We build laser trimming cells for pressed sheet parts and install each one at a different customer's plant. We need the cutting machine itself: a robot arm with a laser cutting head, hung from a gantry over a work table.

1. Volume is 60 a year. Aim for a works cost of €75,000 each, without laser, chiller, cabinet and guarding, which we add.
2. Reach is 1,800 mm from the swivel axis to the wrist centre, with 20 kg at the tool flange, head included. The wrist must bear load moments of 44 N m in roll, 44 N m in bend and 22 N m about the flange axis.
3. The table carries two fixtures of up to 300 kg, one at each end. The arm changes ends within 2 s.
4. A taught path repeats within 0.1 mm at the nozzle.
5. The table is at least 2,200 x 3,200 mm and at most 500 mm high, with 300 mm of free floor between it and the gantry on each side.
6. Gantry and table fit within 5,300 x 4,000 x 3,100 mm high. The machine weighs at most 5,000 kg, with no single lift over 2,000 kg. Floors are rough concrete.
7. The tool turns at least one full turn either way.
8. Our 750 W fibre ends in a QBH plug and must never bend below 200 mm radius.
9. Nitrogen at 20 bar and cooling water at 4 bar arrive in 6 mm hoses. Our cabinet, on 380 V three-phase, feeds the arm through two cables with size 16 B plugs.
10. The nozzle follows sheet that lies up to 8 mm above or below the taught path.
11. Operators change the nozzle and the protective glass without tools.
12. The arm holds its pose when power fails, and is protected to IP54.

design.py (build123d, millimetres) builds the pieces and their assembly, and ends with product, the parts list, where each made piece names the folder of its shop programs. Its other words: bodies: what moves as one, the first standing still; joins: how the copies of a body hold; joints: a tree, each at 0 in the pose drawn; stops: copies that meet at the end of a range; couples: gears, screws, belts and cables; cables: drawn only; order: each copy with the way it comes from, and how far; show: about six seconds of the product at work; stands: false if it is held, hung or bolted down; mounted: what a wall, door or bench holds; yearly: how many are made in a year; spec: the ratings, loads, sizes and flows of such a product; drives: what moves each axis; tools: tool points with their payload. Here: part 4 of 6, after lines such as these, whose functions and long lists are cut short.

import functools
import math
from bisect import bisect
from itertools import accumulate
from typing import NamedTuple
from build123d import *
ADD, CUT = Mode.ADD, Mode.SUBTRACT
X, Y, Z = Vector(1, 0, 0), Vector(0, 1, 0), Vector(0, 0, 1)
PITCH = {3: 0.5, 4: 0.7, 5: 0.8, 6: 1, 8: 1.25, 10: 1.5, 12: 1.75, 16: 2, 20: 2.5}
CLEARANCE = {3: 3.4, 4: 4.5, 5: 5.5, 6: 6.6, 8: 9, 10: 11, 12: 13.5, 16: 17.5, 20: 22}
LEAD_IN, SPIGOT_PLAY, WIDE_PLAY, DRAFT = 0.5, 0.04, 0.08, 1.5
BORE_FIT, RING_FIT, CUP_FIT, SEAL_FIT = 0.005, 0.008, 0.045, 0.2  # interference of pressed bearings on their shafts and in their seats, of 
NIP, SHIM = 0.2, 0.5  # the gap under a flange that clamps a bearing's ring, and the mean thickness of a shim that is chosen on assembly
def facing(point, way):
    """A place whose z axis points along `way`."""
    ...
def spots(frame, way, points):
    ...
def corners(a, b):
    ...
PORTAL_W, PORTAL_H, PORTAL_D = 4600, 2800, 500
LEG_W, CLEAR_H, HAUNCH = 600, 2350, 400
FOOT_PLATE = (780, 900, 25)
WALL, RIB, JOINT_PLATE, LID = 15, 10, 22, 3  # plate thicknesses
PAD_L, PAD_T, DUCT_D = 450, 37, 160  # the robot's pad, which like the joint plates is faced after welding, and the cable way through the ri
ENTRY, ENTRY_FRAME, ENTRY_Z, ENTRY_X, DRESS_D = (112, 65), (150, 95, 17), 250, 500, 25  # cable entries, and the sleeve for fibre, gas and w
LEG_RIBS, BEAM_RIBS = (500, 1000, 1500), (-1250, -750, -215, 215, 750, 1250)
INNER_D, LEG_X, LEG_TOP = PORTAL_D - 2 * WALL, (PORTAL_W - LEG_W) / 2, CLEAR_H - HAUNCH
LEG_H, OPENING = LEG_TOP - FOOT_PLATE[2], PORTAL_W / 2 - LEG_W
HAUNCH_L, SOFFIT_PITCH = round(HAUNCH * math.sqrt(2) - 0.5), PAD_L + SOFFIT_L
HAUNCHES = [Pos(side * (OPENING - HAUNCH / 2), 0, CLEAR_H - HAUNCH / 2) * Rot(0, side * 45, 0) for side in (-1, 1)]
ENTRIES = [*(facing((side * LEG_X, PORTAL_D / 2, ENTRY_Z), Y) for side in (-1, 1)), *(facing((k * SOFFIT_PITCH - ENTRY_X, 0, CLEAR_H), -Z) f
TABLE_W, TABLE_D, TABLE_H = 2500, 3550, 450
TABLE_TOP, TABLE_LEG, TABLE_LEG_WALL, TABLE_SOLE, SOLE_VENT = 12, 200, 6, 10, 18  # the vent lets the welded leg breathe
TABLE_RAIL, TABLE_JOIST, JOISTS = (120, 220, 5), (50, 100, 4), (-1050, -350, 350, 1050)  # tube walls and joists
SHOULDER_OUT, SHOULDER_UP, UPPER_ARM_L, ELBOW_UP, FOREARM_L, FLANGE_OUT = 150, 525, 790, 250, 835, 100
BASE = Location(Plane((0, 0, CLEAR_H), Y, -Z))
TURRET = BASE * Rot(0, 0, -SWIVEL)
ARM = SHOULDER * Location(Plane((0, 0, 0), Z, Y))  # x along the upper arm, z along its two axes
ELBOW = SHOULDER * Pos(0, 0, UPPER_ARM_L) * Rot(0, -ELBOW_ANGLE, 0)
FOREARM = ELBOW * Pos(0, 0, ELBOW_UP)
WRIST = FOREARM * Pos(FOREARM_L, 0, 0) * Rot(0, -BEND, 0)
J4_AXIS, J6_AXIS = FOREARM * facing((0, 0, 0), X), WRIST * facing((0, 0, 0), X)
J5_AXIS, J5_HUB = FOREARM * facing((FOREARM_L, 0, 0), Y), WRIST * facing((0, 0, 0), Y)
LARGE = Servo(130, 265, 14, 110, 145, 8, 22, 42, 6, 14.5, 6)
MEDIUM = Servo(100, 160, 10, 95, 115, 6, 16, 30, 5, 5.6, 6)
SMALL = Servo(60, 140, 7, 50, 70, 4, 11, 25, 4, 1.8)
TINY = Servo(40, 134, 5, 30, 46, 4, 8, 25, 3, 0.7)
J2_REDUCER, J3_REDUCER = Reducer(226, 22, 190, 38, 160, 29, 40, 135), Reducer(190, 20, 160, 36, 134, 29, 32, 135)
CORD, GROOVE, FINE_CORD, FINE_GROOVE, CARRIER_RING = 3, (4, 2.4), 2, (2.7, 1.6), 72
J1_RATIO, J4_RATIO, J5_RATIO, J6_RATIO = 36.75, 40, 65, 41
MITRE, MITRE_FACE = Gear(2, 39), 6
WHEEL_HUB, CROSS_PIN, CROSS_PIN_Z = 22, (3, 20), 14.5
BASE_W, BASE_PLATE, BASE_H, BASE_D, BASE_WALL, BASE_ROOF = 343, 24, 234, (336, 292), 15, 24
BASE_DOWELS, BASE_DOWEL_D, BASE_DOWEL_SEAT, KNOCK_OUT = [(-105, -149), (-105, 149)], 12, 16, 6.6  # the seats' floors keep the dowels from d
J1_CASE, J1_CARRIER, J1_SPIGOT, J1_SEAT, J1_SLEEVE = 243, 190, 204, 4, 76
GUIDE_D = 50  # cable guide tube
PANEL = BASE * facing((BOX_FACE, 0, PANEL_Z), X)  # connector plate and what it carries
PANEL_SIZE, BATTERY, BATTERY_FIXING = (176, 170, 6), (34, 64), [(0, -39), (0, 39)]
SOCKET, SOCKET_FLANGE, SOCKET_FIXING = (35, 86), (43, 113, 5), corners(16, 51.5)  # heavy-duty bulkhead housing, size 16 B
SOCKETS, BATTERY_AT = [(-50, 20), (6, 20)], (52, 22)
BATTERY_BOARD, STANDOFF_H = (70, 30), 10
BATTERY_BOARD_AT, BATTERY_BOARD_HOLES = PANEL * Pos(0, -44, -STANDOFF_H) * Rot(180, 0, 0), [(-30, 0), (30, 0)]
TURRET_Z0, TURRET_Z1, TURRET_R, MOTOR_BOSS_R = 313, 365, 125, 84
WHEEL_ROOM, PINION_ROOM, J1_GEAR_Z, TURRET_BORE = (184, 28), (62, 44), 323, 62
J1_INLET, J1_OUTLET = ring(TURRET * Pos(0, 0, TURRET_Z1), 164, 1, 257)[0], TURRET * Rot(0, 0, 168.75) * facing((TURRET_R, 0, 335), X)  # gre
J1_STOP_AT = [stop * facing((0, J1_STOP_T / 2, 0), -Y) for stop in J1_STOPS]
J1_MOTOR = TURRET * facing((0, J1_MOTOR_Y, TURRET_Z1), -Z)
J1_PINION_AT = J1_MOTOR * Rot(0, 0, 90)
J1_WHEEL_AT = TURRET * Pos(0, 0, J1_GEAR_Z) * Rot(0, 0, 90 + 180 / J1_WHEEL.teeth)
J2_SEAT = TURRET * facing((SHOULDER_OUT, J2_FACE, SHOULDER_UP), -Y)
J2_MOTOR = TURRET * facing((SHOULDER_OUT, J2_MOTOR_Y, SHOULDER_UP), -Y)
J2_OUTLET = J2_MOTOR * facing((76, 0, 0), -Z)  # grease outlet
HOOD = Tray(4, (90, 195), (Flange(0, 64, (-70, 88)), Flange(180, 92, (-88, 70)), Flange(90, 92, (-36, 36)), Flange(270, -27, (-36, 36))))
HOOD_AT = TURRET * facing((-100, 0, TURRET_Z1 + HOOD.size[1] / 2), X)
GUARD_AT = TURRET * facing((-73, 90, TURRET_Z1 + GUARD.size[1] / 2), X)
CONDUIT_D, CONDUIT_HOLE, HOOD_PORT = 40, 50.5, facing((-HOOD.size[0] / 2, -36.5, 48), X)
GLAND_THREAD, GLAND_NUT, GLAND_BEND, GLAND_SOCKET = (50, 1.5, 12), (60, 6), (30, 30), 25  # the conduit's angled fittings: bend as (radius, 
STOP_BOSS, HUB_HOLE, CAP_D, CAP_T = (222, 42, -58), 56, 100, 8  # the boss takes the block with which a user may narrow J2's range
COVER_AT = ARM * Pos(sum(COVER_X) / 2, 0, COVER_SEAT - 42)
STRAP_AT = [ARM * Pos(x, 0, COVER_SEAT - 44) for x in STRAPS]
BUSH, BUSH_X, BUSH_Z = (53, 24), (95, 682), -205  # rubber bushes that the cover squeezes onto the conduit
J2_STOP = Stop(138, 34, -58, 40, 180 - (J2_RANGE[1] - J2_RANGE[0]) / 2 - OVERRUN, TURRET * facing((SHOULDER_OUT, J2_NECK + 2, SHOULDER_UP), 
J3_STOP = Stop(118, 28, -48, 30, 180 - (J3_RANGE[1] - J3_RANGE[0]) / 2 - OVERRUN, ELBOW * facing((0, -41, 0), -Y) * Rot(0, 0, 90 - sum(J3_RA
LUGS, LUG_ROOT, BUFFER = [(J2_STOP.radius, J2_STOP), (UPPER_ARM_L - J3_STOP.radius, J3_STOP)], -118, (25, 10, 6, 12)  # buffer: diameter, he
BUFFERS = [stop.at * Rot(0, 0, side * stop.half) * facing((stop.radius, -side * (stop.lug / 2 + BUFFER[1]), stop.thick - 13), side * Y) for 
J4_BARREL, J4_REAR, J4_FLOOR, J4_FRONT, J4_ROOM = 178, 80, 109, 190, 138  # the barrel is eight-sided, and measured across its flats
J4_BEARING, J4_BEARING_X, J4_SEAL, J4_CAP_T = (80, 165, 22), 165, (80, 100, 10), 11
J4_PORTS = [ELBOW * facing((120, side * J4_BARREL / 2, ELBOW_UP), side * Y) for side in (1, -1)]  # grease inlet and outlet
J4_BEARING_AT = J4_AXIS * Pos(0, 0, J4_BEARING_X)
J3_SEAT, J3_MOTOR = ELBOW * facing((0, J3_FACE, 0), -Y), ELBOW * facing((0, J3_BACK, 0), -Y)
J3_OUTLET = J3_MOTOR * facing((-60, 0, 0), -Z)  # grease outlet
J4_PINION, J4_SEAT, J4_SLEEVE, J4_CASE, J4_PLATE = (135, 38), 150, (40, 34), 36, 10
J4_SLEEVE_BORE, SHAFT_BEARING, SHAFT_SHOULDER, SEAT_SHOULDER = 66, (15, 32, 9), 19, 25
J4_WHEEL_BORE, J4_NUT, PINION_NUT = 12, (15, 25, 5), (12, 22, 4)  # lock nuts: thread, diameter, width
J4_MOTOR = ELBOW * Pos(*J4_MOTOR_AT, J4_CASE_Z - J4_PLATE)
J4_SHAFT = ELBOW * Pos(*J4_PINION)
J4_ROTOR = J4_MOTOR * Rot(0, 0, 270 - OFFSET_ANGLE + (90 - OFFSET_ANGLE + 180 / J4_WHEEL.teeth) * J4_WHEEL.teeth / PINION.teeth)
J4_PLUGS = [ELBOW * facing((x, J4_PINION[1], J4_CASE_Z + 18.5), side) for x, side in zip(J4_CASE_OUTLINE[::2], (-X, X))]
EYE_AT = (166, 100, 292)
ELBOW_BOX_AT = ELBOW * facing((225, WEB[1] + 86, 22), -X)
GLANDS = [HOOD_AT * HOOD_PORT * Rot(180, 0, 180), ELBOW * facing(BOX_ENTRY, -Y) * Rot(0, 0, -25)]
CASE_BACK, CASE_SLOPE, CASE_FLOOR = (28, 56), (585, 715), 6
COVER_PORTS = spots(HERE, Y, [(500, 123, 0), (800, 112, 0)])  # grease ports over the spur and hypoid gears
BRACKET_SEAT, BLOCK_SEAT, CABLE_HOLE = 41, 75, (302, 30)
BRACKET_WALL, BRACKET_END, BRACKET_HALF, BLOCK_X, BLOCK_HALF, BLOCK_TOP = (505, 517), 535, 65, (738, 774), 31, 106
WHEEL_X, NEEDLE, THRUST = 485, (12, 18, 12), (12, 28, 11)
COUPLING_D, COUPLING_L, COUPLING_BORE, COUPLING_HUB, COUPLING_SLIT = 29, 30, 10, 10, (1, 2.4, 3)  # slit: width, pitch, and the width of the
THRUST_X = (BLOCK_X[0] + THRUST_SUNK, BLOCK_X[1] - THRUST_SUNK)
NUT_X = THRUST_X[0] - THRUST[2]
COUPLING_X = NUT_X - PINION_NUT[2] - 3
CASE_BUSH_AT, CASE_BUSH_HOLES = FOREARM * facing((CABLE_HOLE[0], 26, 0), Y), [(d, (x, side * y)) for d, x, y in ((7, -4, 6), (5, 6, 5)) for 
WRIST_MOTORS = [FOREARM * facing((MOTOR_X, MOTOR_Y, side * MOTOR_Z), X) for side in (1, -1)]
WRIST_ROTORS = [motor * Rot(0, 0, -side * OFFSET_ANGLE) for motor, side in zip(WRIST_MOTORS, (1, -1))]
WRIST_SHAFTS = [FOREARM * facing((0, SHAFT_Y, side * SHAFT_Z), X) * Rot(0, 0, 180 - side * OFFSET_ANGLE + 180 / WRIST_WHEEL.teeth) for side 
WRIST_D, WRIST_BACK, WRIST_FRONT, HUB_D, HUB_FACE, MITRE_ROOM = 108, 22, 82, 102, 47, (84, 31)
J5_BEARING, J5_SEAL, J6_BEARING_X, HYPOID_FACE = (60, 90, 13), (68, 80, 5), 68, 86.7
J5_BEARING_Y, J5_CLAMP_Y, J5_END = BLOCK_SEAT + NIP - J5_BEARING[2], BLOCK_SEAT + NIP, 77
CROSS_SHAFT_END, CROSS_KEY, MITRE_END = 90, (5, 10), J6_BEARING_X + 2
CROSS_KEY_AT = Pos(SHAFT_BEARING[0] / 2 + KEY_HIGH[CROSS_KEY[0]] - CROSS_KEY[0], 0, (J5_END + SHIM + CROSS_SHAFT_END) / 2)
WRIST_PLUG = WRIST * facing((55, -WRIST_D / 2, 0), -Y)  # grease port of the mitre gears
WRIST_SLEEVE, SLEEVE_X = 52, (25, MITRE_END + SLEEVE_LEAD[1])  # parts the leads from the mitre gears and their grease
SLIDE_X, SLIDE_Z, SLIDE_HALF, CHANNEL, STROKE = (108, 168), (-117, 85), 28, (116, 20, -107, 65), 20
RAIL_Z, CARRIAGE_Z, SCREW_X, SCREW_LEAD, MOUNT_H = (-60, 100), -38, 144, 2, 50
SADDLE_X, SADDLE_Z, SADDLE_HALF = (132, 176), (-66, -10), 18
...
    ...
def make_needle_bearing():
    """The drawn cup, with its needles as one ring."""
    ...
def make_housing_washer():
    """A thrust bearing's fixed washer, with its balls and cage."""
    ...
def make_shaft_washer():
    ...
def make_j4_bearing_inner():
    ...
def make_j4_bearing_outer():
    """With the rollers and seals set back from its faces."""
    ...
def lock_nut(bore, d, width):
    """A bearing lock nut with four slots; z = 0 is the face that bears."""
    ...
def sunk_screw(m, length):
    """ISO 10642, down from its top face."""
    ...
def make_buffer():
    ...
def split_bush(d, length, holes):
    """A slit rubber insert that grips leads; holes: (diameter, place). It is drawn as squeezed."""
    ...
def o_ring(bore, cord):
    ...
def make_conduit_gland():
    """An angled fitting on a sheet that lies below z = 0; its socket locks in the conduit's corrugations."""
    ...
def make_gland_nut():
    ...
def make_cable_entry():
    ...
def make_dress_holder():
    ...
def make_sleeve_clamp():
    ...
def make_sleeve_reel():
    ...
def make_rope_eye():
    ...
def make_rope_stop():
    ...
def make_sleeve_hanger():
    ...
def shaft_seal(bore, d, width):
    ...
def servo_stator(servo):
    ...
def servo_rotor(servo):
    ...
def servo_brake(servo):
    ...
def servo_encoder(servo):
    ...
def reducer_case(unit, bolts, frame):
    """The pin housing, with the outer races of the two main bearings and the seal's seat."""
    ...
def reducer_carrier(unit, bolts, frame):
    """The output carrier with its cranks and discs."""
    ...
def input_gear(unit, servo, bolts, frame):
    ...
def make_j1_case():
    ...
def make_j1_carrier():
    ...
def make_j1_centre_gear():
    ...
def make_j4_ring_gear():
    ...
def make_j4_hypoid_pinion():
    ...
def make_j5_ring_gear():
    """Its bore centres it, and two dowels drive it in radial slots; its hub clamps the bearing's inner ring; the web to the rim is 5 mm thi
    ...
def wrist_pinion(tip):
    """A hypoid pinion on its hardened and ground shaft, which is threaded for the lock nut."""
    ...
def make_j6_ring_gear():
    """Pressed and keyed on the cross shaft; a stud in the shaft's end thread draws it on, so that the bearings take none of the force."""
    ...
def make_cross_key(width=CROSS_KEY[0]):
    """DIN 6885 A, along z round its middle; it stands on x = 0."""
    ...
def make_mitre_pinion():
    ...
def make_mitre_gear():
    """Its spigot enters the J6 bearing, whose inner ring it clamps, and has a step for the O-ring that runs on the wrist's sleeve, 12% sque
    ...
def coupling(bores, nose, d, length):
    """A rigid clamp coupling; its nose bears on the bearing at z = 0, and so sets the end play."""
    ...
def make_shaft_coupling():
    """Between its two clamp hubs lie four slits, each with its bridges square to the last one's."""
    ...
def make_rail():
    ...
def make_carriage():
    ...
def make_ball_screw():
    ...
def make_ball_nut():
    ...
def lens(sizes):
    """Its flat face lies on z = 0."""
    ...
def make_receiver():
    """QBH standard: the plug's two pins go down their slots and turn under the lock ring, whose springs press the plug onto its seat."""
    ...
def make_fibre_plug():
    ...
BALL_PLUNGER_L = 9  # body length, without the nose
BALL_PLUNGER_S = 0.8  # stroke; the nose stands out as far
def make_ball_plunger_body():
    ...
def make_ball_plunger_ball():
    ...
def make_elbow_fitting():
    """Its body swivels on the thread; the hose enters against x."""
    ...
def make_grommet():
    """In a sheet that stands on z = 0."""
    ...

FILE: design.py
def make_ceramic_ring():
    return plain([(8, 0), (20, 0), (20, CERAMIC_H), (12, CERAMIC_H), (12, CERAMIC_H + 7), (6, CERAMIC_H + 7), (6, CERAMIC_H), (8, CERAMIC_H)])


def nipple(m, profile, bore):
    """A screwed-in fitting: its thread, its hexagon and what stands above."""
    with BuildPart() as part:
        revolved([(bore, -5), (m, -5), (m, 0), *profile, (bore, profile[-1][1])])
        with BuildSketch():
            RegularPolygon(0.6 * m + 1.5, 6)
            Circle(bore / 2, mode=CUT)
        extrude(amount=4)
    return part.part


def make_eye_bolt():
    with BuildPart() as part:
        revolved([(0, -17), (10, -17), (10, 0), (25, 0), (25, 3), (16, 9), (0, 9)])
        with Locations(facing((0, 0, 24), X)):
            Torus(17.5, 5)
    return part.part


def panel_unit(size, flange, holes, high, deep):
    """A socket or box that is screwed into the connector plate."""
    with BuildPart() as part:
        extrude(oblong(-flange[0] / 2, -flange[1] / 2, flange[0] / 2, flange[1] / 2, 4), SOCKET_SCREWS.grip)
        extrude(Pos(0, 0, -deep) * oblong(0.3 - size[0] / 2, 0.3 - size[1] / 2, size[0] / 2 - 0.3, size[1] / 2 - 0.3, 3), deep + high)
        extrude(Pos(0, 0, high) * oblong(3 - size[0] / 2, 3 - size[1] / 2, size[0] / 2 - 3, size[1] / 2 - 3, 2), -8 if high > 10 else -1, mode=CUT)
        rod(CLEARANCE[SOCKET_SCREWS.m], 0, SOCKET_SCREWS.grip, [Pos(*at) for at in holes], CUT)
    return part.part


def make_standoff():
    with BuildPart() as part:
        with BuildSketch():
            RegularPolygon(2.75, 6, major_radius=False)
        extrude(amount=STANDOFF_H)
        rod(3, -STANDOFFS.length, 0)
        rod(3, STANDOFF_H - 6, STANDOFF_H, mode=CUT)
    return part.part


def make_junction():
    wide, long, high = JUNCTION
    with BuildPart() as part:
        extrude(oblong(-wide / 2, -long / 2, wide / 2, long / 2, 4), high)
        cleared(JUNCTION_SCREWS.first(2), JUNCTIONS[0], sunk=high)
    return part.part


# ---- The parts list: for each piece, what builds it, what it is, and the body and place of each copy

PARTS = {}
WHITE, BLACK, BLUE, DARK = "#f0f0f0 paint", "#1e1e1e paint", "#145aa8 paint", "#303032 paint"
S235, S355, DC01, IRON, A356, ALU, C45, ALLOY = "mild steel S235", "structural steel S355", "steel DC01", "ductile iron", "aluminium A356", "aluminium 6061-T6", "steel C45", "alloy steel 42CrMo4"
ANODISED = "#262628 anodised aluminium"


def listed(name, make, entry, body, places):
    PARTS[name] = (make, entry, list(zip([body] * len(places) if isinstance(body, str) else body, places)))


def made(name, make, material, finish, body, *places, **words):
    listed(name, make, {"folder": name.lower().replace(" ", "_"), "material": material, "finish": finish, **words}, body, places)


def bought(name, what, make, body, *places, **words):
    listed(name, make, {"bought": what, **words}, body, places)


def steel(name, what, make, grams, body, *places, **words):
    bought(name, what, make, body, *places, **{"material": "steel", "finish": "steel", "grams": grams, **words})


def screws(name, bolts, body):
    bought(name, f"ISO4762 M{bolts.m}x{bolts.length}", lambda: screw(bolts.m, bolts.length), body, *(place * Pos(0, 0, bolts.grip + bolts.washer) for place in bolts.places), finish="blackened steel")


def lock_washers(name, m, body, *places):
    bore, d, thick = LOCK_WASHERS[m]
    steel(name, f"toothed lock washer DIN 6797 A, M{m}", lambda: lock_washer(m), round((d * d - bore * bore) * thick * 0.0054, 2), body, *places, material="spring steel", finish="zinc steel")


def under_heads(*sets):
    return [place * Pos(0, 0, bolts.grip) for bolts in sets for place in bolts.places]


def set_screws(name, m, length, body, tips, **words):
    bought(name, f"ISO4026 M{m}x{length}", lambda: set_screw(m, length), body, *(tip * Pos(0, 0, length) for tip in tips), **words)


def pins(name, d, length, body, *places):
    bought(name, f"ISO2338 {d}x{length}", lambda: dowel(d, length), body, *places)


def dowels(name, pressed, body):
    pins(name, pressed.d, pressed.length, body, *(place * Pos(0, 0, -pressed.sunk) for place in pressed.places))


def shims(name, bore, d, body, *places):
    steel(name, f"shim ring DIN 988, {bore} x {d} x {SHIM}", lambda: plain(sleeve(bore, d, 0, SHIM)), round((d * d - bore * bore) * SHIM * 0.0062, 1), body, *places)


def lock_nuts(name, size, sizes, body, *places):
    bore, d, width = sizes
    steel(name, f"bearing lock nut {size}, M{bore} x 1, with nylon locking insert", lambda: lock_nut(*sizes), round((d * d - bore * bore) * width * 0.005), body, *places, threads=[thread(bore, 1, (0, 0, 0), (0, 0, width))])


def bearing(name, what, sizes, inner, outer, *places, pressed=True):
    bore, d, width = sizes = (sizes[0] - BORE_FIT * pressed, sizes[1] + RING_FIT * pressed, sizes[2])
    grams = math.pi / 4 * (d * d - bore * bore) * width * 0.0058
    steel(f"{name} inner", what, lambda: inner_ring(*sizes), round(0.35 * grams, 1), inner, *places)
    steel(f"{name} outer", what, lambda: outer_ring(*sizes), round(0.65 * grams, 1), outer, *places)


def seal(name, sizes, body, place):
    bore, d, width = sizes
    rubber(name, f"rotary shaft seal {bore} x {d} x {width}, nbr", lambda: shaft_seal(*sizes), round((d * d - bore * bore) * width * 0.0017), body, place)


def rubber(name, what, make, grams, body, *places):
    bought(name, what, make, body, *places, material="rubber NBR", finish="black rubber", grams=grams)


def o_rings(name, bore, cord, body, *places):
    rubber(name, f"O-ring {bore:g} x {cord}, nbr", lambda: o_ring(bore, cord), round(0.003 * (bore + cord) * cord ** 2, 1), body, *places)


def spring_pins(name, d, length, body, *places):
    steel(name, f"slotted spring pin ISO 8752 {d} x {length}, heavy duty", lambda: spring_pin(d, length), round(0.0037 * d * d * length, 1), body, *places, material="spring steel", finish="blackened steel")


def thread(d, pitch, a, b, male=False):
    return {"male": male, "d": d, "pitch": pitch, "from": [round(v, 3) for v in a], "to": [round(v, 3) for v in b]}


def threads(bolts, frame, depth=0):
    return [thread(bolts.m, PITCH[bolts.m], place.position, (place * Pos(0, 0, -(depth or bolts.depth + 1))).position) for place in local(bolts.places, frame)]


def motor(name, servo, rating, body, rotors, stators, shafts):
    """A servo motor as it is sold: wound stator, rotor, spring-applied brake and absolute encoder."""
    what, grams = f"AC servo motor {rating}, {servo.width} mm flange, with 24 V brake and absolute encoder", servo.kg * 1000
    end = [thread(m, PITCH[m], (0, 0, servo.reach), (0, 0, servo.reach - 14)) for m in ([6] if servo is LARGE else [5] if servo is MEDIUM else [])]
    steel(f"{name} stator", what, lambda: servo_stator(servo), round(0.58 * grams), body, *stators, finish=DARK)
    steel(f"{name} rotor", what, lambda: servo_rotor(servo), round(0.22 * grams), rotors, *shafts, **({"threads": end} if end else {}))
    steel(f"{name} brake", what, lambda: servo_brake(servo), round(0.16 * grams), body, *stators, finish=DARK)
    steel(f"{name} encoder", what, lambda: servo_encoder(servo), round(0.04 * grams), body, *stators, finish="#242426 plastic")


def cycloidal(joint, unit, servo, rating, kg, bodies, seat_at, motor_at, case_bolts, arm_bolts, gear_screw):
    what = f"cycloidal reducer {unit.ratio}:1, {rating}, with angular contact main bearings"
    steel(f"{joint} reducer case", what, lambda: reducer_case(unit, case_bolts, seat_at), kg * 380, bodies[0], seat_at, finish=DARK)
    steel(f"{joint} reducer carrier", what, lambda: reducer_carrier(unit, arm_bolts, seat_at), kg * 580, bodies[1], seat_at, threads=threads(arm_bolts, seat_at))
    steel(f"{joint} input gear", what, lambda: input_gear(unit, servo, gear_screw, motor_at), kg * 40, f"{joint} rotor", motor_at)
    seal(f"{joint} seal", (unit.carrier, unit.carrier + 20, 10), bodies[0], seat_at * facing((0, 0, unit.thick), -Z))
    o_rings(f"{joint} O-ring", round(unit.body - 2 * GROOVE[1], 1), CORD, bodies[0], seat_at * Pos(0, 0, -1.5 * GROOVE[0]))
    screws(f"{joint} case bolt", case_bolts, bodies[0])
    screws(f"{joint} arm bolt", arm_bolts, "upper arm")
    screws(f"{joint} gear screw", gear_screw, f"{joint} rotor")


def standing(x, y, z, normal, along):
    return Location(Plane((x, y, z), along, normal))


SIDES, LEG_MID, BEAM_MID, RAIL_MID = (-1, 1), FOOT_PLATE[2] + LEG_H / 2, (CLEAR_H + PORTAL_H) / 2, TABLE_H - TABLE_TOP - TABLE_RAIL[1] / 2
TABLE_CORNERS = corners((TABLE_W - TABLE_LEG) / 2, (TABLE_D - TABLE_LEG) / 2)
made("Foot plate", make_foot_plate, S235, WHITE, "frame", *(Pos(s * LEG_X, 0) for s in SIDES))
made("Leg back", make_leg_back, S235, WHITE, "frame", LEG_BACK_AT, Pos(2 * LEG_X, 0) * LEG_BACK_AT)
made("Leg face", make_leg_face, S235, WHITE, "frame", *(standing(s * LEG_X, WALL - PORTAL_D / 2, LEG_MID, -Y, X) for s in SIDES))
made("Leg side", make_leg_side, S235, WHITE, "frame", *(standing(s * LEG_X + x, 0, LEG_MID, X, Y) for s in SIDES for x in (-LEG_W / 2, LEG_W / 2 - WALL)))
made("Leg rib", make_leg_rib, S235, WHITE, "frame", *(Pos(s * LEG_X, 0, z) for s in SIDES for z in LEG_RIBS))
made("Leg cap", make_leg_cap, S235, WHITE, "frame", *(Pos(s * LEG_X, 0, LEG_TOP - JOINT_PLATE) for s in SIDES))
made("Beam face", make_beam_face, S235, WHITE, "frame", *(standing(0, y, LEG_TOP, -Y, X) for y in (PORTAL_D / 2, WALL - PORTAL_D / 2)))
made("Beam top", make_beam_top, S235, WHITE, "frame", Pos(0, 0, PORTAL_H - WALL))
made("Beam end", make_beam_end, S235, WHITE, "frame", *(standing(x, 0, (LEG_TOP + PORTAL_H - WALL) / 2, X, Y) for x in (-PORTAL_W / 2, PORTAL_W / 2 - WALL)))
made("Beam flange", make_beam_flange, S235, WHITE, "frame", *(Pos(s * LEG_X, 0, LEG_TOP) for s in SIDES))
made("Haunch", make_haunch, S235, WHITE, "frame", HAUNCHES[0])
made("Beam soffit", make_beam_soffit, S235, WHITE, "frame", SOFFIT_AT, Pos(SOFFIT_PITCH, 0) * SOFFIT_AT)
made("Robot pad", make_robot_pad, S235, WHITE, "frame", PAD_AT)
made("Beam rib", make_beam_rib, S235, WHITE, "frame", *(standing(x - RIB / 2, 0, BEAM_MID, X, Y) for x in BEAM_RIBS if abs(x) > PAD_L))
made("Pad rib", make_pad_rib, S235, WHITE, "frame", *(standing(x - RIB / 2, 0, BEAM_MID + (PAD_T - WALL) / 2, X, Y) for x in BEAM_RIBS if abs(x) < PAD_L))
made("Hatch", make_hatch, S235, WHITE, "frame", *(Pos(s * LEG_X, 0, PORTAL_H) for s in SIDES))
pins("Leg dowel", LEG_DOWEL_D, 40, "frame", *(Pos(s * LEG_X + x, y, LEG_TOP - JOINT_PLATE) for s in SIDES for x, y in LEG_DOWELS))
screws("Leg bolt", LEG_BOLTS, "frame")
screws("Hatch screw", HATCH_SCREWS, "frame")
bought("Cable entry", f"split cable entry frame for a {ENTRY[0]} x {ENTRY[1]} window, with clamping inserts, IP54", make_cable_entry, "frame", *ENTRIES, material="PA6", finish="#e6e6e6 plastic", grams=180)
screws("Entry screw", ENTRY_SCREWS, "frame")
made("Table sole", make_table_sole, S235, BLACK, "frame", *(Pos(x, y) for x, y in TABLE_CORNERS))
made("Table leg", make_table_leg, S235, BLACK, "frame", *(Pos(x, y, TABLE_SOLE) for x, y in TABLE_CORNERS))
made("Long rail", make_long_rail, S235, BLACK, "frame", *(standing(s * (TABLE_W - TABLE_RAIL[0]) / 2, TABLE_LEG - TABLE_D / 2, RAIL_MID, Y, X) for s in SIDES))
made("Short rail", make_short_rail, S235, BLACK, "frame", *(standing(TABLE_LEG - TABLE_W / 2, s * (TABLE_D - TABLE_RAIL[0]) / 2, RAIL_MID, X, Y) for s in SIDES))
made("Table joist", make_table_joist, S235, BLACK, "frame", *(standing(TABLE_RAIL[0] - TABLE_W / 2, y, TABLE_H - TABLE_TOP - TABLE_JOIST[1] / 2, X, Y) for y in JOISTS))
made("Table top", make_table_top, S235, BLACK, "frame", Pos(0, 0, TABLE_H - TABLE_TOP))

made("Base", make_base, IRON, BLUE, "frame", BASE)
pins("Base dowel", BASE_DOWEL_D, 30, "frame", *(BASE * Pos(x, y, -15) for x, y in BASE_DOWELS))
screws("Base bolt", BASE_BOLTS, "frame")
made("Connector plate", make_connector_plate, S235, BLUE, "frame", PANEL)
screws("Panel screw", PANEL_SCREWS, "frame")
for name, poles, (x, y) in zip(("Power socket", "Signal socket"), ("6 poles of 40 A and 36 of 10 A, 400 V", "72 poles of 10 A, 250 V"), SOCKETS):
    bought(name, f"heavy-duty keyed panel socket, size 16 B, {poles}", lambda: panel_unit(SOCKET, SOCKET_FLANGE, SOCKET_FIXING, 29, 16), "frame", PANEL * Pos(x, y, PANEL_SIZE[2]), material="aluminium", finish="grey paint", grams=260)
bought("Battery box", "panel battery box with four AA cells, 6 V", lambda: panel_unit(BATTERY, (38, 90), BATTERY_FIXING, 8, 36), "frame", PANEL * Pos(*BATTERY_AT, PANEL_SIZE[2]), material="ABS", finish="black plastic", grams=140)
screws("Socket screw", SOCKET_SCREWS, "frame")
bought("Earth lug", "bare ring terminal 6 mm2, M6", make_earth_lug, EARTHED, *EARTH_SCREWS.places, material="copper", finish="tin", grams=1.9)
lock_washers("Lock washer", EARTH_SCREWS.m, EARTHED + ["frame"] * 8 + ["turret"] * 2, *(place * Pos(0, 0, LUG_T) for place in EARTH_SCREWS.places), *under_heads(HATCH_SCREWS, HOOD_SCREWS))
screws("Earth screw", EARTH_SCREWS, EARTHED)
made("Battery board", make_battery_board, "FR4", "green", "frame", BATTERY_BOARD_AT)
made("Guide tube", make_guide_tube, C45, "blackened steel", "frame", BASE)
screws("Guide screw", GUIDE_SCREWS, "frame")
J1_REDUCER = f"hollow cycloidal reducer {J1_RATIO}:1, 980 N m, with angular contact main bearings"
steel("J1 reducer case", J1_REDUCER, make_j1_case, 7500, "turret", TURRET, finish=BLUE)
steel("J1 reducer carrier", J1_REDUCER, make_j1_carrier, 11000, "frame", BASE, threads=threads(J1_CARRIER_BOLTS, BASE))
steel("J1 centre gear", J1_REDUCER, make_j1_centre_gear, 1100, "J1 input", TURRET, threads=threads(J1_WHEEL_SCREWS, TURRET))
seal("J1 seal", (J1_CARRIER, J1_CARRIER + 14, 10), "turret", TURRET * Pos(0, 0, BASE_H + 2))
o_rings("J1 O-ring", J1_SPIGOT, CORD, "turret", TURRET * Pos(0, 0, TURRET_Z0 - GROOVE[1] + CORD / 2))
o_rings("Guide O-ring", GUIDE_D, FINE_CORD, "frame", BASE * Pos(0, 0, BASE_H - J1_SEAT + FINE_GROOVE[0] / 2))
seal("Guide seal", (GUIDE_D, TURRET_BORE, 7), "turret", TURRET * facing((0, 0, TURRET_Z1), -Z))
screws("J1 carrier bolt", J1_CARRIER_BOLTS, "frame")
screws("J1 case bolt", J1_CASE_BOLTS, "turret")
made("J1 stop", make_j1_stop, S355, BLUE, ["frame", "turret"], *J1_STOP_AT)
screws("J1 stop screw", J1_STOP_SCREWS, ["frame"] * 2 + ["turret"] * 2)
made("J1 wheel", make_j1_wheel, ALLOY, "steel", "J1 input", J1_WHEEL_AT)
screws("J1 wheel screw", J1_WHEEL_SCREWS, "J1 input")
made("J1 pinion", make_j1_pinion, ALLOY, "steel", "J1 rotor", J1_PINION_AT)
set_screws("J1 set screw", 6, 10, "J1 rotor", J1_SET_SCREW)
made("Turret", make_turret, IRON, DARK, "turret", TURRET)
motor("Large motor", LARGE, "2.5 kW, 12 N m at stall, 4500 rpm", "turret", ["J1 rotor", "J2 rotor"], [J1_MOTOR, J2_MOTOR], [J1_PINION_AT, J2_MOTOR])
o_rings("Large motor O-ring", LARGE.spigot, FINE_CORD, "turret", *(place * Pos(0, 0, FINE_GROOVE[0] / 2) for place in (J1_MOTOR, J2_MOTOR)))
screws("J1 motor bolt", J1_MOTOR_BOLTS, "turret")
screws("J2 motor bolt", J2_MOTOR_BOLTS, "turret")
made("Cable hood", make_cable_hood, S355, DARK, "turret", HOOD_AT)
bought("Conduit gland", f"angled conduit fitting M50 x 1.5 for {CONDUIT_D} mm corrugated conduit, with strain relief, IP66", make_conduit_gland, ["turret", "elbow"], *GLANDS, material="PA6", finish="black plastic", grams=55,
       threads=[thread(*GLAND_THREAD[:2], (0, 0, 0), (0, 0, -GLAND_THREAD[2]), True)])
bought("Gland nut", "hex lock nut M50x1.5", make_gland_nut, ["turret", "elbow"], *(place * Pos(0, 0, -HOOD.thick) * Rot(180, 0, turn) for place, turn in zip(GLANDS, (30, -25 + 30))), material="PA6", finish="black plastic", grams=8,
       threads=[thread(*GLAND_THREAD[:2], (0, 0, 0), (0, 0, GLAND_NUT[1]))])
screws("Hood screw", HOOD_SCREWS, "turret")
made("Motor guard", make_motor_guard, S235, DARK, "turret", GUARD_AT)
screws("Guard screw", GUARD_SCREWS, "turret")
bought("Junction block", "potted, all-insulated harness connector block with keyed and locked plugs, IP67, 400 V 40 A", make_junction, ["turret", "elbow"], *JUNCTIONS, material="PA6", finish="black plastic", grams=340)
screws("Junction screw", JUNCTION_SCREWS, ["turret"] * 2 + ["elbow"] * 2)
cycloidal("J2", J2_REDUCER, LARGE, "1225 N m", 15, ("turret", "upper arm"), J2_SEAT, J2_MOTOR, J2_CASE_BOLTS, J2_ARM_BOLTS, J2_GEAR_SCREW)
made("J2 stop", make_j2_stop, C45, DARK, "turret", J2_STOP.at)
screws("J2 stop bolt", J2_STOP_BOLTS, "turret")
bought("Buffer", f"polyurethane stop buffer {BUFFER[0]} x {BUFFER[1]}, 92 Shore A, steel stud M{BUFFER[2]} x {BUFFER[3]}", make_buffer, ["turret"] * 2 + ["elbow"] * 2, *BUFFERS, material="TPU", finish="black rubber", grams=14,
       threads=[thread(BUFFER[2], PITCH[BUFFER[2]], (0, 0, 0), (0, 0, -BUFFER[3]), True)])

made("Upper arm", make_upper_arm, IRON, BLUE, "upper arm", ARM)
made("Hub cap", make_hub_cap, ALU, "#5a5e64 anodised aluminium", "upper arm", *CAP_AT)
o_rings("Carrier O-ring", CARRIER_RING, CORD, "upper arm", *(output * Pos(0, 0, CORD / 2 - GROOVE[1]) for output in (J2_OUTPUT, J3_OUTPUT)))
o_rings("Cap O-ring", HUB_HOLE, FINE_CORD, "upper arm", *(cap * Pos(0, 0, FINE_CORD / 2 - FINE_GROOVE[1]) for cap in CAP_AT))
screws("Cap screw", CAP_SCREWS, "upper arm")
steel("Grease nipple", "grease nipple M6, DIN 71412 A", lambda: nipple(6, [(5, 0), (5, 7), (6.5, 9), (4, 12)], 1.5), 4, ["upper arm"] * 2 + ["turret", "elbow"],
      *(cap * Pos(0, 0, CAP_T) for cap in CAP_AT), J1_INLET, J4_PORTS[0], threads=[thread(6, 1, (0, 0, 0), (0, 0, -5), True)])
made("Cable cover", make_cable_cover, DC01, BLUE, "upper arm", COVER_AT)
rubber("Conduit bush", f"split cable clamp insert {CONDUIT_D} x {BUSH[0]} x {BUSH[1]}", lambda: plain(sleeve(CONDUIT_D, BUSH[0], -BUSH[1] / 2, BUSH[1] / 2)), 28, "upper arm", *spots(ARM, X, [(x, 0, BUSH_Z) for x in BUSH_X]))
screws("Cover screw", COVER_SCREWS, "upper arm")
made("Cover strap", make_cover_strap, DC01, BLUE, "upper arm", *STRAP_AT)
screws("Strap screw", STRAP_SCREWS, "upper arm")
lock_washers("Cover lock washer", COVER_SCREWS.m, "upper arm", *under_heads(COVER_SCREWS, STRAP_SCREWS))

# The flat joints round the greased rooms of J4, J5 and J6, and the bulkhead's seam, are closed with flange sealant, which is not drawn
made("Elbow housing", make_elbow_housing, A356, DARK, "elbow", ELBOW)
cycloidal("J3", J3_REDUCER, MEDIUM, "570 N m", 9, ("elbow", "upper arm"), J3_SEAT, J3_MOTOR, J3_CASE_BOLTS, J3_ARM_BOLTS, J3_GEAR_SCREW)
made("J3 stop", make_j3_stop, C45, DARK, "elbow", J3_STOP.at)
screws("J3 stop bolt", J3_STOP_BOLTS, "elbow")
motor("Medium motor", MEDIUM, "1.2 kW, 5 N m at stall, 4500 rpm", "elbow", "J3 rotor", [J3_MOTOR], [J3_MOTOR])
o_rings("Medium motor O-ring", MEDIUM.spigot, FINE_CORD, "elbow", J3_MOTOR * Pos(0, 0, FINE_GROOVE[0] / 2))
screws("J3 motor bolt", J3_MOTOR_BOLTS, "elbow")
SMALL_ROTORS, WHEEL_BODIES = ["J4 rotor", "J5 rotor", "J6 rotor"], ["J4 shaft", "J5 shaft", "J6 shaft"]
WRIST_STATORS = [place * Rot(0, 0, 90) for place in WRIST_MOTORS]
motor("Small motor", SMALL, "400 W, 1.3 N m, 5200 rpm", ["elbow", "forearm", "forearm"], SMALL_ROTORS, [J4_MOTOR, *WRIST_STATORS], [J4_ROTOR, *WRIST_ROTORS])
made("Motor pinion", make_motor_pinion, ALLOY, "steel", SMALL_ROTORS, J4_ROTOR, *WRIST_ROTORS)
set_screws("Pinion set screw", 4, 4, SMALL_ROTORS, PINION_SET_SCREWS)
spring_pins("Wheel pin", *CROSS_PIN, WHEEL_BODIES, *WHEEL_PINS)
made("J4 gear case", make_j4_gear_case, ALU, ANODISED, "elbow", ELBOW)

set_screws("Grease plug", 6, 6, ["elbow", "turret", "turret", "elbow", "elbow", "wrist", "elbow"], [port * Pos(0, 0, -6) for port in (J4_PLUGS[0], J1_OUTLET, J2_OUTLET, J3_OUTLET, J4_PORTS[1], WRIST_PLUG, J4_PLUGS[1])])
made("J4 motor plate", make_j4_motor_plate, ALU, ANODISED, "elbow", ELBOW)
dowels("Plate dowel", J4_PLATE_DOWELS, "elbow")
screws("J4 case screw", J4_CASE_SCREWS, "elbow")
screws("J4 motor screw", J4_MOTOR_SCREWS, "elbow")
made("J4 wheel", make_j4_wheel, ALLOY, "steel", "J4 shaft", J4_WHEEL_AT)
# Each hypoid pinion is set to its mesh by a shim under its head, and its bearings are preloaded by a lock nut
steel("J4 hypoid pinion", f"hypoid reducer set {J4_RATIO}:1, lapped pair, 132 mm", make_j4_hypoid_pinion, 150, "J4 shaft", J4_SHAFT, threads=[thread(J4_NUT[0], 1, (0, 0, J4_SEAT - 13), (0, 0, J4_SEAT - 5), True)])
lock_nuts("J4 nut", "KM2", J4_NUT, "J4 shaft", J4_SHAFT * facing((0, 0, J4_SEAT - 6), -Z))
shims("Shaft shim", SHAFT_BEARING[0], 21, ["J4 shaft", "J6 cross shaft"], J4_SHAFT * Pos(0, 0, J4_SEAT + J4_SLEEVE[1]), J5_HUB * Pos(0, 0, J5_END))
steel("J4 ring gear", f"hypoid reducer set {J4_RATIO}:1, lapped pair, 132 mm", make_j4_ring_gear, 760, "forearm", J4_AXIS)
screws("J4 ring screw", J4_RING_SCREWS, "forearm")
bearing("Shaft bearing", "angular contact ball bearing 7002, 15 x 32 x 9, 6.1 kN", SHAFT_BEARING, ["J4 shaft"] * 2 + ["J6 cross shaft"] * 2, ["elbow"] * 2 + ["wrist"] * 2,
        *(J4_SHAFT * Pos(0, 0, z) for z in (J4_SEAT - 6, J4_SEAT + J4_SLEEVE[1] - SHAFT_BEARING[2])), *(J5_HUB * Pos(0, 0, z) for z in (HUB_FACE, J5_END - SHAFT_BEARING[2])))
made("J4 spindle", make_j4_spindle, C45, "blackened steel", "forearm", J4_AXIS)
J4_RING = "bolted crossed roller bearing 80 x 165 x 22, preloaded, static 50.9 kN"
steel("J4 bearing inner", J4_RING, make_j4_bearing_inner, 1121, "forearm", J4_BEARING_AT, threads=threads(J4_RING_SCREWS, J4_BEARING_AT, J4_BEARING[2]))
steel("J4 bearing outer", J4_RING, make_j4_bearing_outer, 1479, "elbow", J4_BEARING_AT)
screws("J4 bearing screw", J4_BEARING_SCREWS, "elbow")
seal("J4 rear seal", J4_SEAL, "elbow", J4_AXIS * Pos(0, 0, J4_FLOOR - J4_SEAL[2] - 1))
seal("J4 front seal", J4_SEAL, "elbow", J4_AXIS * facing((0, 0, J4_FRONT + J4_SEAL[2]), -Z))
made("J4 cap", make_j4_cap, ALU, ANODISED, "elbow", J4_AXIS)
screws("J4 cap screw", J4_CAP_SCREWS, "elbow")
made("Elbow box", make_elbow_box, S355, DARK, "elbow", ELBOW_BOX_AT)
bought("Box nut", "ISO4032 M5", make_nut, "elbow", *BOX_NUTS)
screws("Box screw", BOX_SCREWS, "elbow")
steel("Eye bolt", "eye bolt DIN 580 M10", make_eye_bolt, 110, "elbow", ELBOW * facing(EYE_AT, Y), finish="blackened steel", threads=[thread(10, 1.5, (0, 0, 0), (0, 0, -17), True)])
bought("Dress holder", f"guide ring for cable sleeves, bore {HOLDER_BORE}, hinged, on a foot", make_dress_holder, "elbow", HOLDER_AT, material="PA6", finish="black plastic", grams=56)
screws("Holder screw", HOLDER_SCREWS, "elbow")

made("Forearm", make_forearm, A356, BLUE, "forearm", FOREARM)
screws("Forearm bolt", FOREARM_BOLTS, "forearm")
dowels("Forearm dowel", FOREARM_DOWEL, "forearm")
rubber("Case bush", f"split cable sealing insert {CABLE_HOLE[1]} x 8, four holes", lambda: split_bush(CABLE_HOLE[1], 8, CASE_BUSH_HOLES), 6, "forearm", CASE_BUSH_AT)
made("Forearm cover", make_forearm_cover, A356, BLUE, "forearm", FOREARM)
set_screws("Cover plug", 6, 5, "forearm", [FOREARM * port * Pos(0, 0, -5) for port in COVER_PORTS])
screws("Case screw", CASE_SCREWS, "forearm")
made("Motor bracket", make_motor_bracket, ALU, "aluminium", "forearm", FOREARM)
screws("Bracket screw", BRACKET_SCREWS, "forearm")
dowels("Bracket dowel", BRACKET_DOWELS, "forearm")
screws("Wrist motor screw", WRIST_MOTOR_SCREWS, "forearm")
made("Wrist wheel", make_wrist_wheel, ALLOY, "steel", WHEEL_BODIES[1:], *WRIST_WHEELS)
made("Drive shaft", make_drive_shaft, C45, "steel", WHEEL_BODIES[1:], *WRIST_SHAFTS)
steel("Shaft coupling", f"flexible coupling, slit type with clamp hubs, {COUPLING_D} x {COUPLING_L}, bores {COUPLING_BORE} mm, 6 N m", make_shaft_coupling, 42, WHEEL_BODIES[1:],
      *(shaft * facing((0, 0, COUPLING_X), -Z) for shaft in WRIST_SHAFTS), material="aluminium", finish="aluminium")
made("Pinion block", make_pinion_block, ALU, "aluminium", "forearm", FOREARM)
screws("Block screw", BLOCK_SCREWS, "forearm")
dowels("Block dowel", BLOCK_DOWELS, "forearm")
bearing("Drive bearing", "BEARING 6800", (10, 19, 5), WHEEL_BODIES[1:], "forearm", *(shaft * Pos(0, 0, BRACKET_WALL[1] - 5) for shaft in WRIST_SHAFTS))
# The needle cups lie between the thrust bearings' fixed washers, which keep them from walking out
steel("Needle bearing", "drawn cup needle bearing HK1212, 12 x 18 x 12", make_needle_bearing, 10, "forearm", *(shaft * Pos(0, 0, x) for x in (THRUST_X[0], THRUST_X[1] - NEEDLE[2]) for shaft in WRIST_SHAFTS))
THRUST_AT = [shaft * facing((0, 0, x), side * Z) for x, side in zip(THRUST_X, SIDES) for shaft in WRIST_SHAFTS]
steel("Thrust bearing outer", "thrust ball bearing 51201, 12 x 28 x 11, 13.3 kN", make_housing_washer, 21, "forearm", *THRUST_AT)
steel("Thrust bearing inner", "thrust ball bearing 51201, 12 x 28 x 11, 13.3 kN", make_shaft_washer, 13, WHEEL_BODIES[1:] * 2, *THRUST_AT)
shims("Pinion shim", THRUST[0], 18, WHEEL_BODIES[1:], *(place * Pos(0, 0, THRUST[2]) for place in THRUST_AT[2:]))
lock_nuts("Pinion nut", "KM1", PINION_NUT, WHEEL_BODIES[1:], *(place * Pos(0, 0, THRUST[2]) for place in THRUST_AT[:2]))
PINION_THREAD = [thread(PINION_NUT[0], 1, (0, 0, COUPLING_X + 1), (0, 0, NUT_X + 1), True)]
steel("J5 hypoid pinion", f"hypoid reducer set {J5_RATIO}:1, lapped pair, 96 mm", lambda: wrist_pinion(802), 80, "J5 shaft", WRIST_SHAFTS[0], threads=PINION_THREAD)
steel("J5 ring gear", f"hypoid reducer set {J5_RATIO}:1, lapped pair, 96 mm", make_j5_ring_gear, 310, "wrist", J5_HUB)
steel("J6 hypoid pinion", f"hypoid reducer set {J6_RATIO}:1, lapped pair, 66 mm", lambda: wrist_pinion(818), 92, "J6 shaft", WRIST_SHAFTS[1], threads=PINION_THREAD)
steel("J6 ring gear", f"hypoid reducer set {J6_RATIO}:1, lapped pair, 66 mm", make_j6_ring_gear, 120, "J6 cross shaft", J5_HUB)
screws("J5 ring screw", J5_RING_SCREWS, "wrist")
dowels("Ring dowel", J5_RING_DOWELS, "wrist")
steel("Cross key", "parallel key DIN 6885 A, 5 x 5 x 10", make_cross_key, 1.8, "J6 cross shaft", J5_HUB * CROSS_KEY_AT)
steel("Ring washer", "plain washer ISO 7094, M5, 5.5 x 18 x 2", lambda: plain(sleeve(CLEARANCE[5], 18, 0, J6_RING_SCREW.grip)), 3.6, "J6 cross shaft", *J6_RING_SCREW.places)
screws("J6 ring screw", J6_RING_SCREW, "J6 cross shaft")
bearing("J5 bearing", "crossed roller bearing 60 x 90 x 13, split outer ring, static 24.3 kN", J5_BEARING, "wrist", "forearm", J5_AXIS * Pos(0, 0, J5_BEARING_Y), pressed=False)
seal("J5 seal", J5_SEAL, "forearm", J5_AXIS * Pos(0, 0, CASE_BACK[1] + 0.5))
made("J5 retainer", make_j5_retainer, C45, "blackened steel", "forearm", J5_AXIS)
bought("Retainer screw", "ISO10642 M3x12", lambda: sunk_screw(*J5_RETAINER_SCREWS[:2]), "forearm", *(place * Pos(0, 0, J5_RETAINER_SCREWS.grip) for place in J5_RETAINER_SCREWS.places), finish="blackened steel")
made("J5 spindle", make_j5_spindle, C45, "blackened steel", "wrist", J5_HUB)
screws("J5 hub screw", J5_HUB_SCREWS, "wrist")
made("Wrist body", make_wrist_body, A356, "#4a4b4e paint", "wrist", WRIST)
made("Wrist sleeve", make_wrist_sleeve, "stainless steel 304", "stainless steel", "wrist", J6_AXIS)
o_rings("Sleeve O-ring", WRIST_SLEEVE, FINE_CORD, "flange", J6_AXIS * Pos(0, 0, MITRE_END - FINE_GROOVE[0] / 2))
MITRE_PAIR = f"mitre gear pair, module {MITRE.module}, {MITRE.teeth} teeth, case hardened and lapped"
steel("Mitre pinion", MITRE_PAIR, make_mitre_pinion, 300, "J6 cross shaft", J5_HUB, threads=threads(J6_RING_SCREW, J5_HUB))
steel("Mitre gear", MITRE_PAIR, make_mitre_gear, 540, "flange", J6_AXIS)
screws("Mitre screw", MITRE_SCREWS, "flange")
bearing("J6 bearing", "crossed roller bearing 70 x 86 x 8, 6 kN", (70, 86, 8), "flange", "wrist", J6_AXIS * Pos(0, 0, J6_BEARING_X), pressed=False)
seal("J6 seal", (75, 85, 7), "wrist", J6_AXIS * facing((0, 0, 95), -Z))
made("J6 cap", make_j6_cap, ALU, ANODISED, "wrist", J6_AXIS)
screws("J6 cap screw", J6_CAP_SCREWS, "wrist")
made("Tool flange", make_tool_flange, C45, "blackened steel", "flange", J6_AXIS)

pins("Flange pin", 4, 10, "flange", FLANGE_PIN * Pos(0, 0, -5.5))
made("Head adapter", make_head_adapter, ALU, ANODISED, "flange", J6_AXIS)
screws("Adapter screw", ADAPTER_SCREWS, "flange")
rubber("Flange bush", "split cable sealing insert for a bore of 40, 7 long, two holes", lambda: split_bush(ADAPTER[3][0] + 2, 7, list(zip(HEAD_LEADS, CABLE_PORTS))), 10, "flange", J6_AXIS * Pos(0, 0, FLANGE_OUT + LEAD_IN))
made("Slide base", make_slide_base, ALU, ANODISED, "flange", WRIST)
screws("Slide screw", SLIDE_SCREWS, "flange")
RAIL = "profile rail and carriage miniature 15, long, 160 long, 6.37 kN"
steel("Rail", RAIL, make_rail, 170, "flange", RAIL_AT)
steel("Carriage", RAIL, make_carriage, 92, "head", RAIL_AT, threads=threads(SADDLE_SCREWS, RAIL_AT, 4.5))
screws("Rail screw", RAIL_SCREWS, "flange")
spring_pins("Stop pin", STOP_PIN_D, 2 * SLIDE_HALF - 1, "flange", *spots(WRIST, Y, [(x, 0, z) for x, z in STOP_PINS]))
made("Saddle", make_saddle, ALU, ANODISED, "head", WRIST)
screws("Saddle screw", SADDLE_SCREWS, "head")
SCREW_AXIS = WRIST * Pos(SCREW_X, 0)
steel("Ball screw", f"ball screw and nut 8 x {SCREW_LEAD}, 1.3 kN", make_ball_screw, 55, "slide rotor", SCREW_AXIS)
steel("Ball nut", f"ball screw and nut 8 x {SCREW_LEAD}, 1.3 kN", make_ball_nut, 35, "head", NUT_AT)
screws("Nut screw", NUT_SCREWS, "head")
bearing("Screw bearing", "BEARING 626", (6, 19, 6), "slide rotor", "flange", *(SCREW_AXIS * Pos(0, 0, SLIDE_Z[1] - z) for z in (12, 6)))
steel("Screw coupling", "rigid clamp coupling 6 to 8 mm", lambda: coupling((6, 8), 8.5, 19, 38), 40, "slide rotor", SCREW_AXIS * Pos(0, 0, SLIDE_Z[1]))
made("Motor mount", make_motor_mount, ALU, ANODISED, "flange", SLIDE_MOTOR)
motor("Slide motor", TINY, "100 W, 0.32 N m, 3000 rpm", "flange", "slide rotor", [SLIDE_MOTOR], [SLIDE_MOTOR])
screws("Slide motor screw", SLIDE_MOTOR_SCREWS, "flange")
made("Slide cover", make_slide_cover, DC01, BLACK, "flange", SLIDE_COVER_AT)
screws("Slide cover screw", SLIDE_COVER_SCREWS, "flange")
lock_washers("Slide lock washer", SLIDE_COVER_SCREWS.m, "flange", *under_heads(SLIDE_COVER_SCREWS))
rubber("Grommet", f"split grommet for a {GROMMET_D} mm hole in {SLIDE_COVER_T} mm sheet, two holes", make_grommet, 3, "flange", SLIDE_COVER_AT * Pos(*GROMMET_AT))
made("Wiper", make_wiper, "felt", "#303032 felt", "head", SLIDE_COVER_AT * Pos(0, 0, SADDLE_X[1] - SLIDE_X[1] - WIPER_T))
made("Head bracket", make_head_bracket, ALU, ANODISED, "head", WRIST)
screws("Head bracket screw", HEAD_BRACKET_SCREWS, "head")
bought("Sensor socket", "circular connector M8 A, 3 pins, panel socket with M12 x 1 thread, and its plug", lambda: nipple(12, [(12, 0), (12, 4), (10, 4), (10, 30), (6, 36)], HEAD_LEADS[1]), "head", WRIST * SENSOR_SOCKET,
       material="brass", finish="black plastic", grams=14, threads=[thread(12, 1, (0, 0, 0), (0, 0, -5), True)])
rubber("Lead bush", f"split cable sealing insert {LEAD_HOLE} x 8", lambda: split_bush(LEAD_HOLE, 8, [(3, (0, 0))]), 0.5, "head", WRIST * Pos(LEAD_PORT, 0, BRACKET_Z))
made("Sensor board", make_sensor_board, "FR4", "green", "head", PREAMP_AT)
bought("Standoff", "hexagon standoff M3 x 10, male and female", make_standoff, ["frame"] * 2 + ["head"] * 2, *STANDOFFS.places, material="brass", finish="brass", grams=2,
       threads=[thread(3, 0.5, (0, 0, 0), (0, 0, -STANDOFFS.length), True), thread(3, 0.5, (0, 0, STANDOFF_H), (0, 0, STANDOFF_H - 6))])
screws("Board screw", BOARD_SCREWS, ["frame"] * 2 + ["head"] * 2)
made("Head body", make_head_body, ALU, ANODISED, "head", BEAM)
screws("Head screw", HEAD_SCREWS, "head")
for name, sizes, place in (("Focus lens", FOCUS_LENS, Pos(0, 0, FOCUS_Z)), ("Collimator lens", COLLIMATOR, facing((0, 0, COLLIMATOR_Z + COLLIMATOR.edge), -Z))):
    bought(name, f"fused silica lens {sizes.d} mm, f {sizes.focal}", lambda sizes=sizes: lens(sizes), "head", BEAM * place, material="glass", finish="clear", grams=round(0.0015 * sizes.d ** 2 * sizes.thick))
o_rings("Lens O-ring", APERTURE, FINE_CORD, "head", BEAM * Pos(0, 0, CAP_END - FINE_GROOVE[1] / 2))
made("Lens cell", make_lens_cell, ALU, ANODISED, "head", BEAM)
set_screws("Centring screw", 4, 16, "head", [BEAM * port for port in CELL_PORTS[:2]])
PLUNGER, PLUNGERS = "ball plunger M4 x 9, slot, steel, 4 to 9 N", [BEAM * port * facing((0, 0, BALL_PLUNGER_S / 2), -Z) for port in CELL_PORTS[2:]]  # their balls are pressed half in
bought("Plunger body", PLUNGER, make_ball_plunger_body, "head", *PLUNGERS, material="mild steel", finish="blackened steel", grams=0.67, threads=[thread(4, PITCH[4], (0, 0, -BALL_PLUNGER_L), (0, 0, 0), True)])
bought("Plunger ball", PLUNGER, make_ball_plunger_ball, "head", *(place * Pos(0, 0, -BALL_PLUNGER_S / 2) for place in PLUNGERS), material="hardened steel", finish="hardened steel", grams=0.064)
made("Glass drawer", make_glass_drawer, ALU, ANODISED, "head", BEAM)
bought("Cover glass", f"fused silica cover glass {LENS_D} x {GLASS_T}, 25 bar", lambda: plain([(0, 0), (LENS_D - 0.05, 0), (LENS_D - 0.05, GLASS_T), (0, GLASS_T)]), "head", BEAM * Pos(0, 0, GLASS_Z), material="glass", finish="clear", grams=8)
o_rings("Glass O-ring", GLASS_RING, CORD, "head", BEAM * Pos(0, 0, GLASS_Z - GROOVE[1] / 2))
steel("Drawer screw", "knurled thumb screw M4 x 10, low, head 16 x 3.5", lambda: plain([(0, -10), (4, -10), (4, 0), (16, 0), (16, 3.5), (0, 3.5)]), 6, "head", DRAWER_SCREW.places[0] * Pos(0, 0, DRAWER_SCREW.grip),
      finish="blackened steel", threads=[thread(4, PITCH[4], (0, 0, 0), (0, 0, -DRAWER_SCREW.length), True)])
o_rings("Cone O-ring", CONE_RING, FINE_CORD, "head", BEAM * Pos(0, 0, HEAD_Z[0] + FINE_GROOVE[1] - FINE_CORD / 2))
made("Lens spacer", make_lens_spacer, ALU, ANODISED, "head", BEAM)
made("Collimator cap", make_collimator_cap, ALU, ANODISED, "head", BEAM)
screws("Lens screw", LENS_SCREWS, "head")
made("Focus ring", make_focus_ring, ALU, ANODISED, "head", BEAM, threads=[thread(*FOCUS_THREAD, (0, 0, CAP_TOP), (0, 0, FOCUS_RING[-1][1]))])
steel("Fibre receiver", "QBH fibre receiver with bayonet, lock ring, dust seal and two interlock contacts", make_receiver, 150, "head", BEAM, material="stainless steel", finish="blackened steel",
      threads=[thread(*FOCUS_THREAD, (0, 0, CAP_TOP + 2), (0, 0, 81), True)])
set_screws("Receiver set screw", 4, 6, "head", [BEAM * RECEIVER_LOCK])
steel("Fibre plug", "QBH plug of the laser's delivery fibre, water cooled", make_fibre_plug, 290, "head", BEAM, material="stainless steel", finish="stainless steel")
made("Sensor cone", make_sensor_cone, ALU, "#c01822 anodised aluminium", "head", BEAM, threads=[thread(*CONE_THREAD[:2], (0, 0, CONE_END), (0, 0, CONE_END + CONE_THREAD[2]))])
screws("Cone screw", CONE_SCREWS, "head")
bought("Ceramic ring", "ceramic nozzle holder M12x1 to M8, gas-tight to 25 bar, with a side terminal for the nozzle", make_ceramic_ring, "head", BEAM * Pos(0, 0, CONE_END - CERAMIC_H), material="ceramic", finish="#c01822 paint", grams=9,
       threads=[thread(12, 1, (0, 0, CERAMIC_H), (0, 0, CERAMIC_H + 7), True), thread(8, 0.75, (0, 0, 0), (0, 0, CERAMIC_H))])
made("Nozzle", make_nozzle, "copper", "copper", "head", BEAM * Pos(0, 0, CONE_END - CERAMIC_H), threads=[thread(*NOZZLE_THREAD[:2], *((0, 0, z) for z in NOZZLE_THREAD[2:]), True)])
for name, medium, ports in (("Gas fitting", "25 bar", [GAS_PORT]), ("Water fitting", "water, 10 bar", WATER_PORTS)):
    bought(name, f"push-in elbow M5, {HOSE_D} mm tube, swivelling, {medium}", make_elbow_fitting, "head", *(BEAM * port for port in ports), material="brass", finish="blackened steel", grams=12,
           threads=[thread(5, PITCH[5], (0, 0, 0), (0, 0, -5), True)])
set_screws("Water plug", 5, 5, "head", [BEAM * port * Pos(0, 0, -5) for port in WATER_PLUGS], material="stainless steel", finish="stainless steel")  # set with thread sealant

made("Entry haunch", make_entry_haunch, S235, WHITE, "frame", HAUNCHES[1])

bought("Sleeve reel", "spring balancer 2 to 4 kg with foot, set to 25 N, 2.5 m of travel, polyamide rope", make_sleeve_reel, "frame", REEL_AT, material="aluminium", finish="grey paint", grams=2900,
       threads=threads(REEL_SCREWS, REEL_AT))
screws("Reel screw", REEL_SCREWS, "frame")
bought("Rope eye", f"flanged ceramic rope eyelet {DRESS_D} x {ROPE_EYE[0]}, polished", make_rope_eye, "frame", ENTRIES[3], material="ceramic", finish="white plastic", grams=30)
rubber("Rope stop", f"clamp-on stop ball 30 for {ROPE_D} mm rope", make_rope_stop, 17, "frame", facing(ROPE_STOP, ROPE_WAY))
bought("Sleeve hanger", f"split swivel collar with eye, for {DRESS_D} mm cable sleeve", make_sleeve_hanger, "frame", HANGER_AT, material="PA6", finish="black plastic", grams=15)
made("Sleeve post", make_sleeve_post, ALU, ANODISED, "head", BEAM)
screws("Post screw", POST_SCREWS, "head")
bought("Sleeve clamp", f"split clamp body DIN 3015-1, size 3, {DRESS_D} mm, aluminium", make_sleeve_clamp, "head", CLAMP_AT, material="aluminium", finish=ANODISED, grams=100)
screws("Clamp screw", CLAMP_SCREWS, "head")


def copies(name):
    make, _, places = PARTS[name]
    piece = make()
    return [place * piece for _, place in places]


if __name__ == "__main__":
    assembly = Compound(children=[
        *copies("Foot plate"),  # Foot plate
        *copies("Leg back"),  # Leg back
        *copies("Leg face"),  # Leg face
        *copies("Leg side"),  # Leg side
        *copies("Leg rib"),  # Leg rib
        *copies("Leg cap"),  # Leg cap
        *copies("Beam face"),  # Beam face
        *copies("Beam top"),  # Beam top
        *copies("Beam end"),  # Beam end
        *copies("Beam flange"),  # Beam flange
        *copies("Haunch"),  # Haunch
        *copies("Beam soffit"),  # Beam soffit
        *copies("Robot pad"),  # Robot pad
        *copies("Beam rib"),  # Beam rib
        *copies("Pad rib"),  # Pad rib
        *copies("Hatch"),  # Hatch
        *copies("Leg dowel"),  # Leg dowel
        *copies("Leg bolt"),  # Leg bolt
        *copies("Hatch screw"),  # Hatch screw
        *copies("Cable entry"),  # Cable entry
        *copies("Entry screw"),  # Entry screw
        *copies("Table sole"),  # Table sole
        *copies("Table leg"),  # Table leg
        *copies("Long rail"),  # Long rail
        *copies("Short rail"),  # Short rail
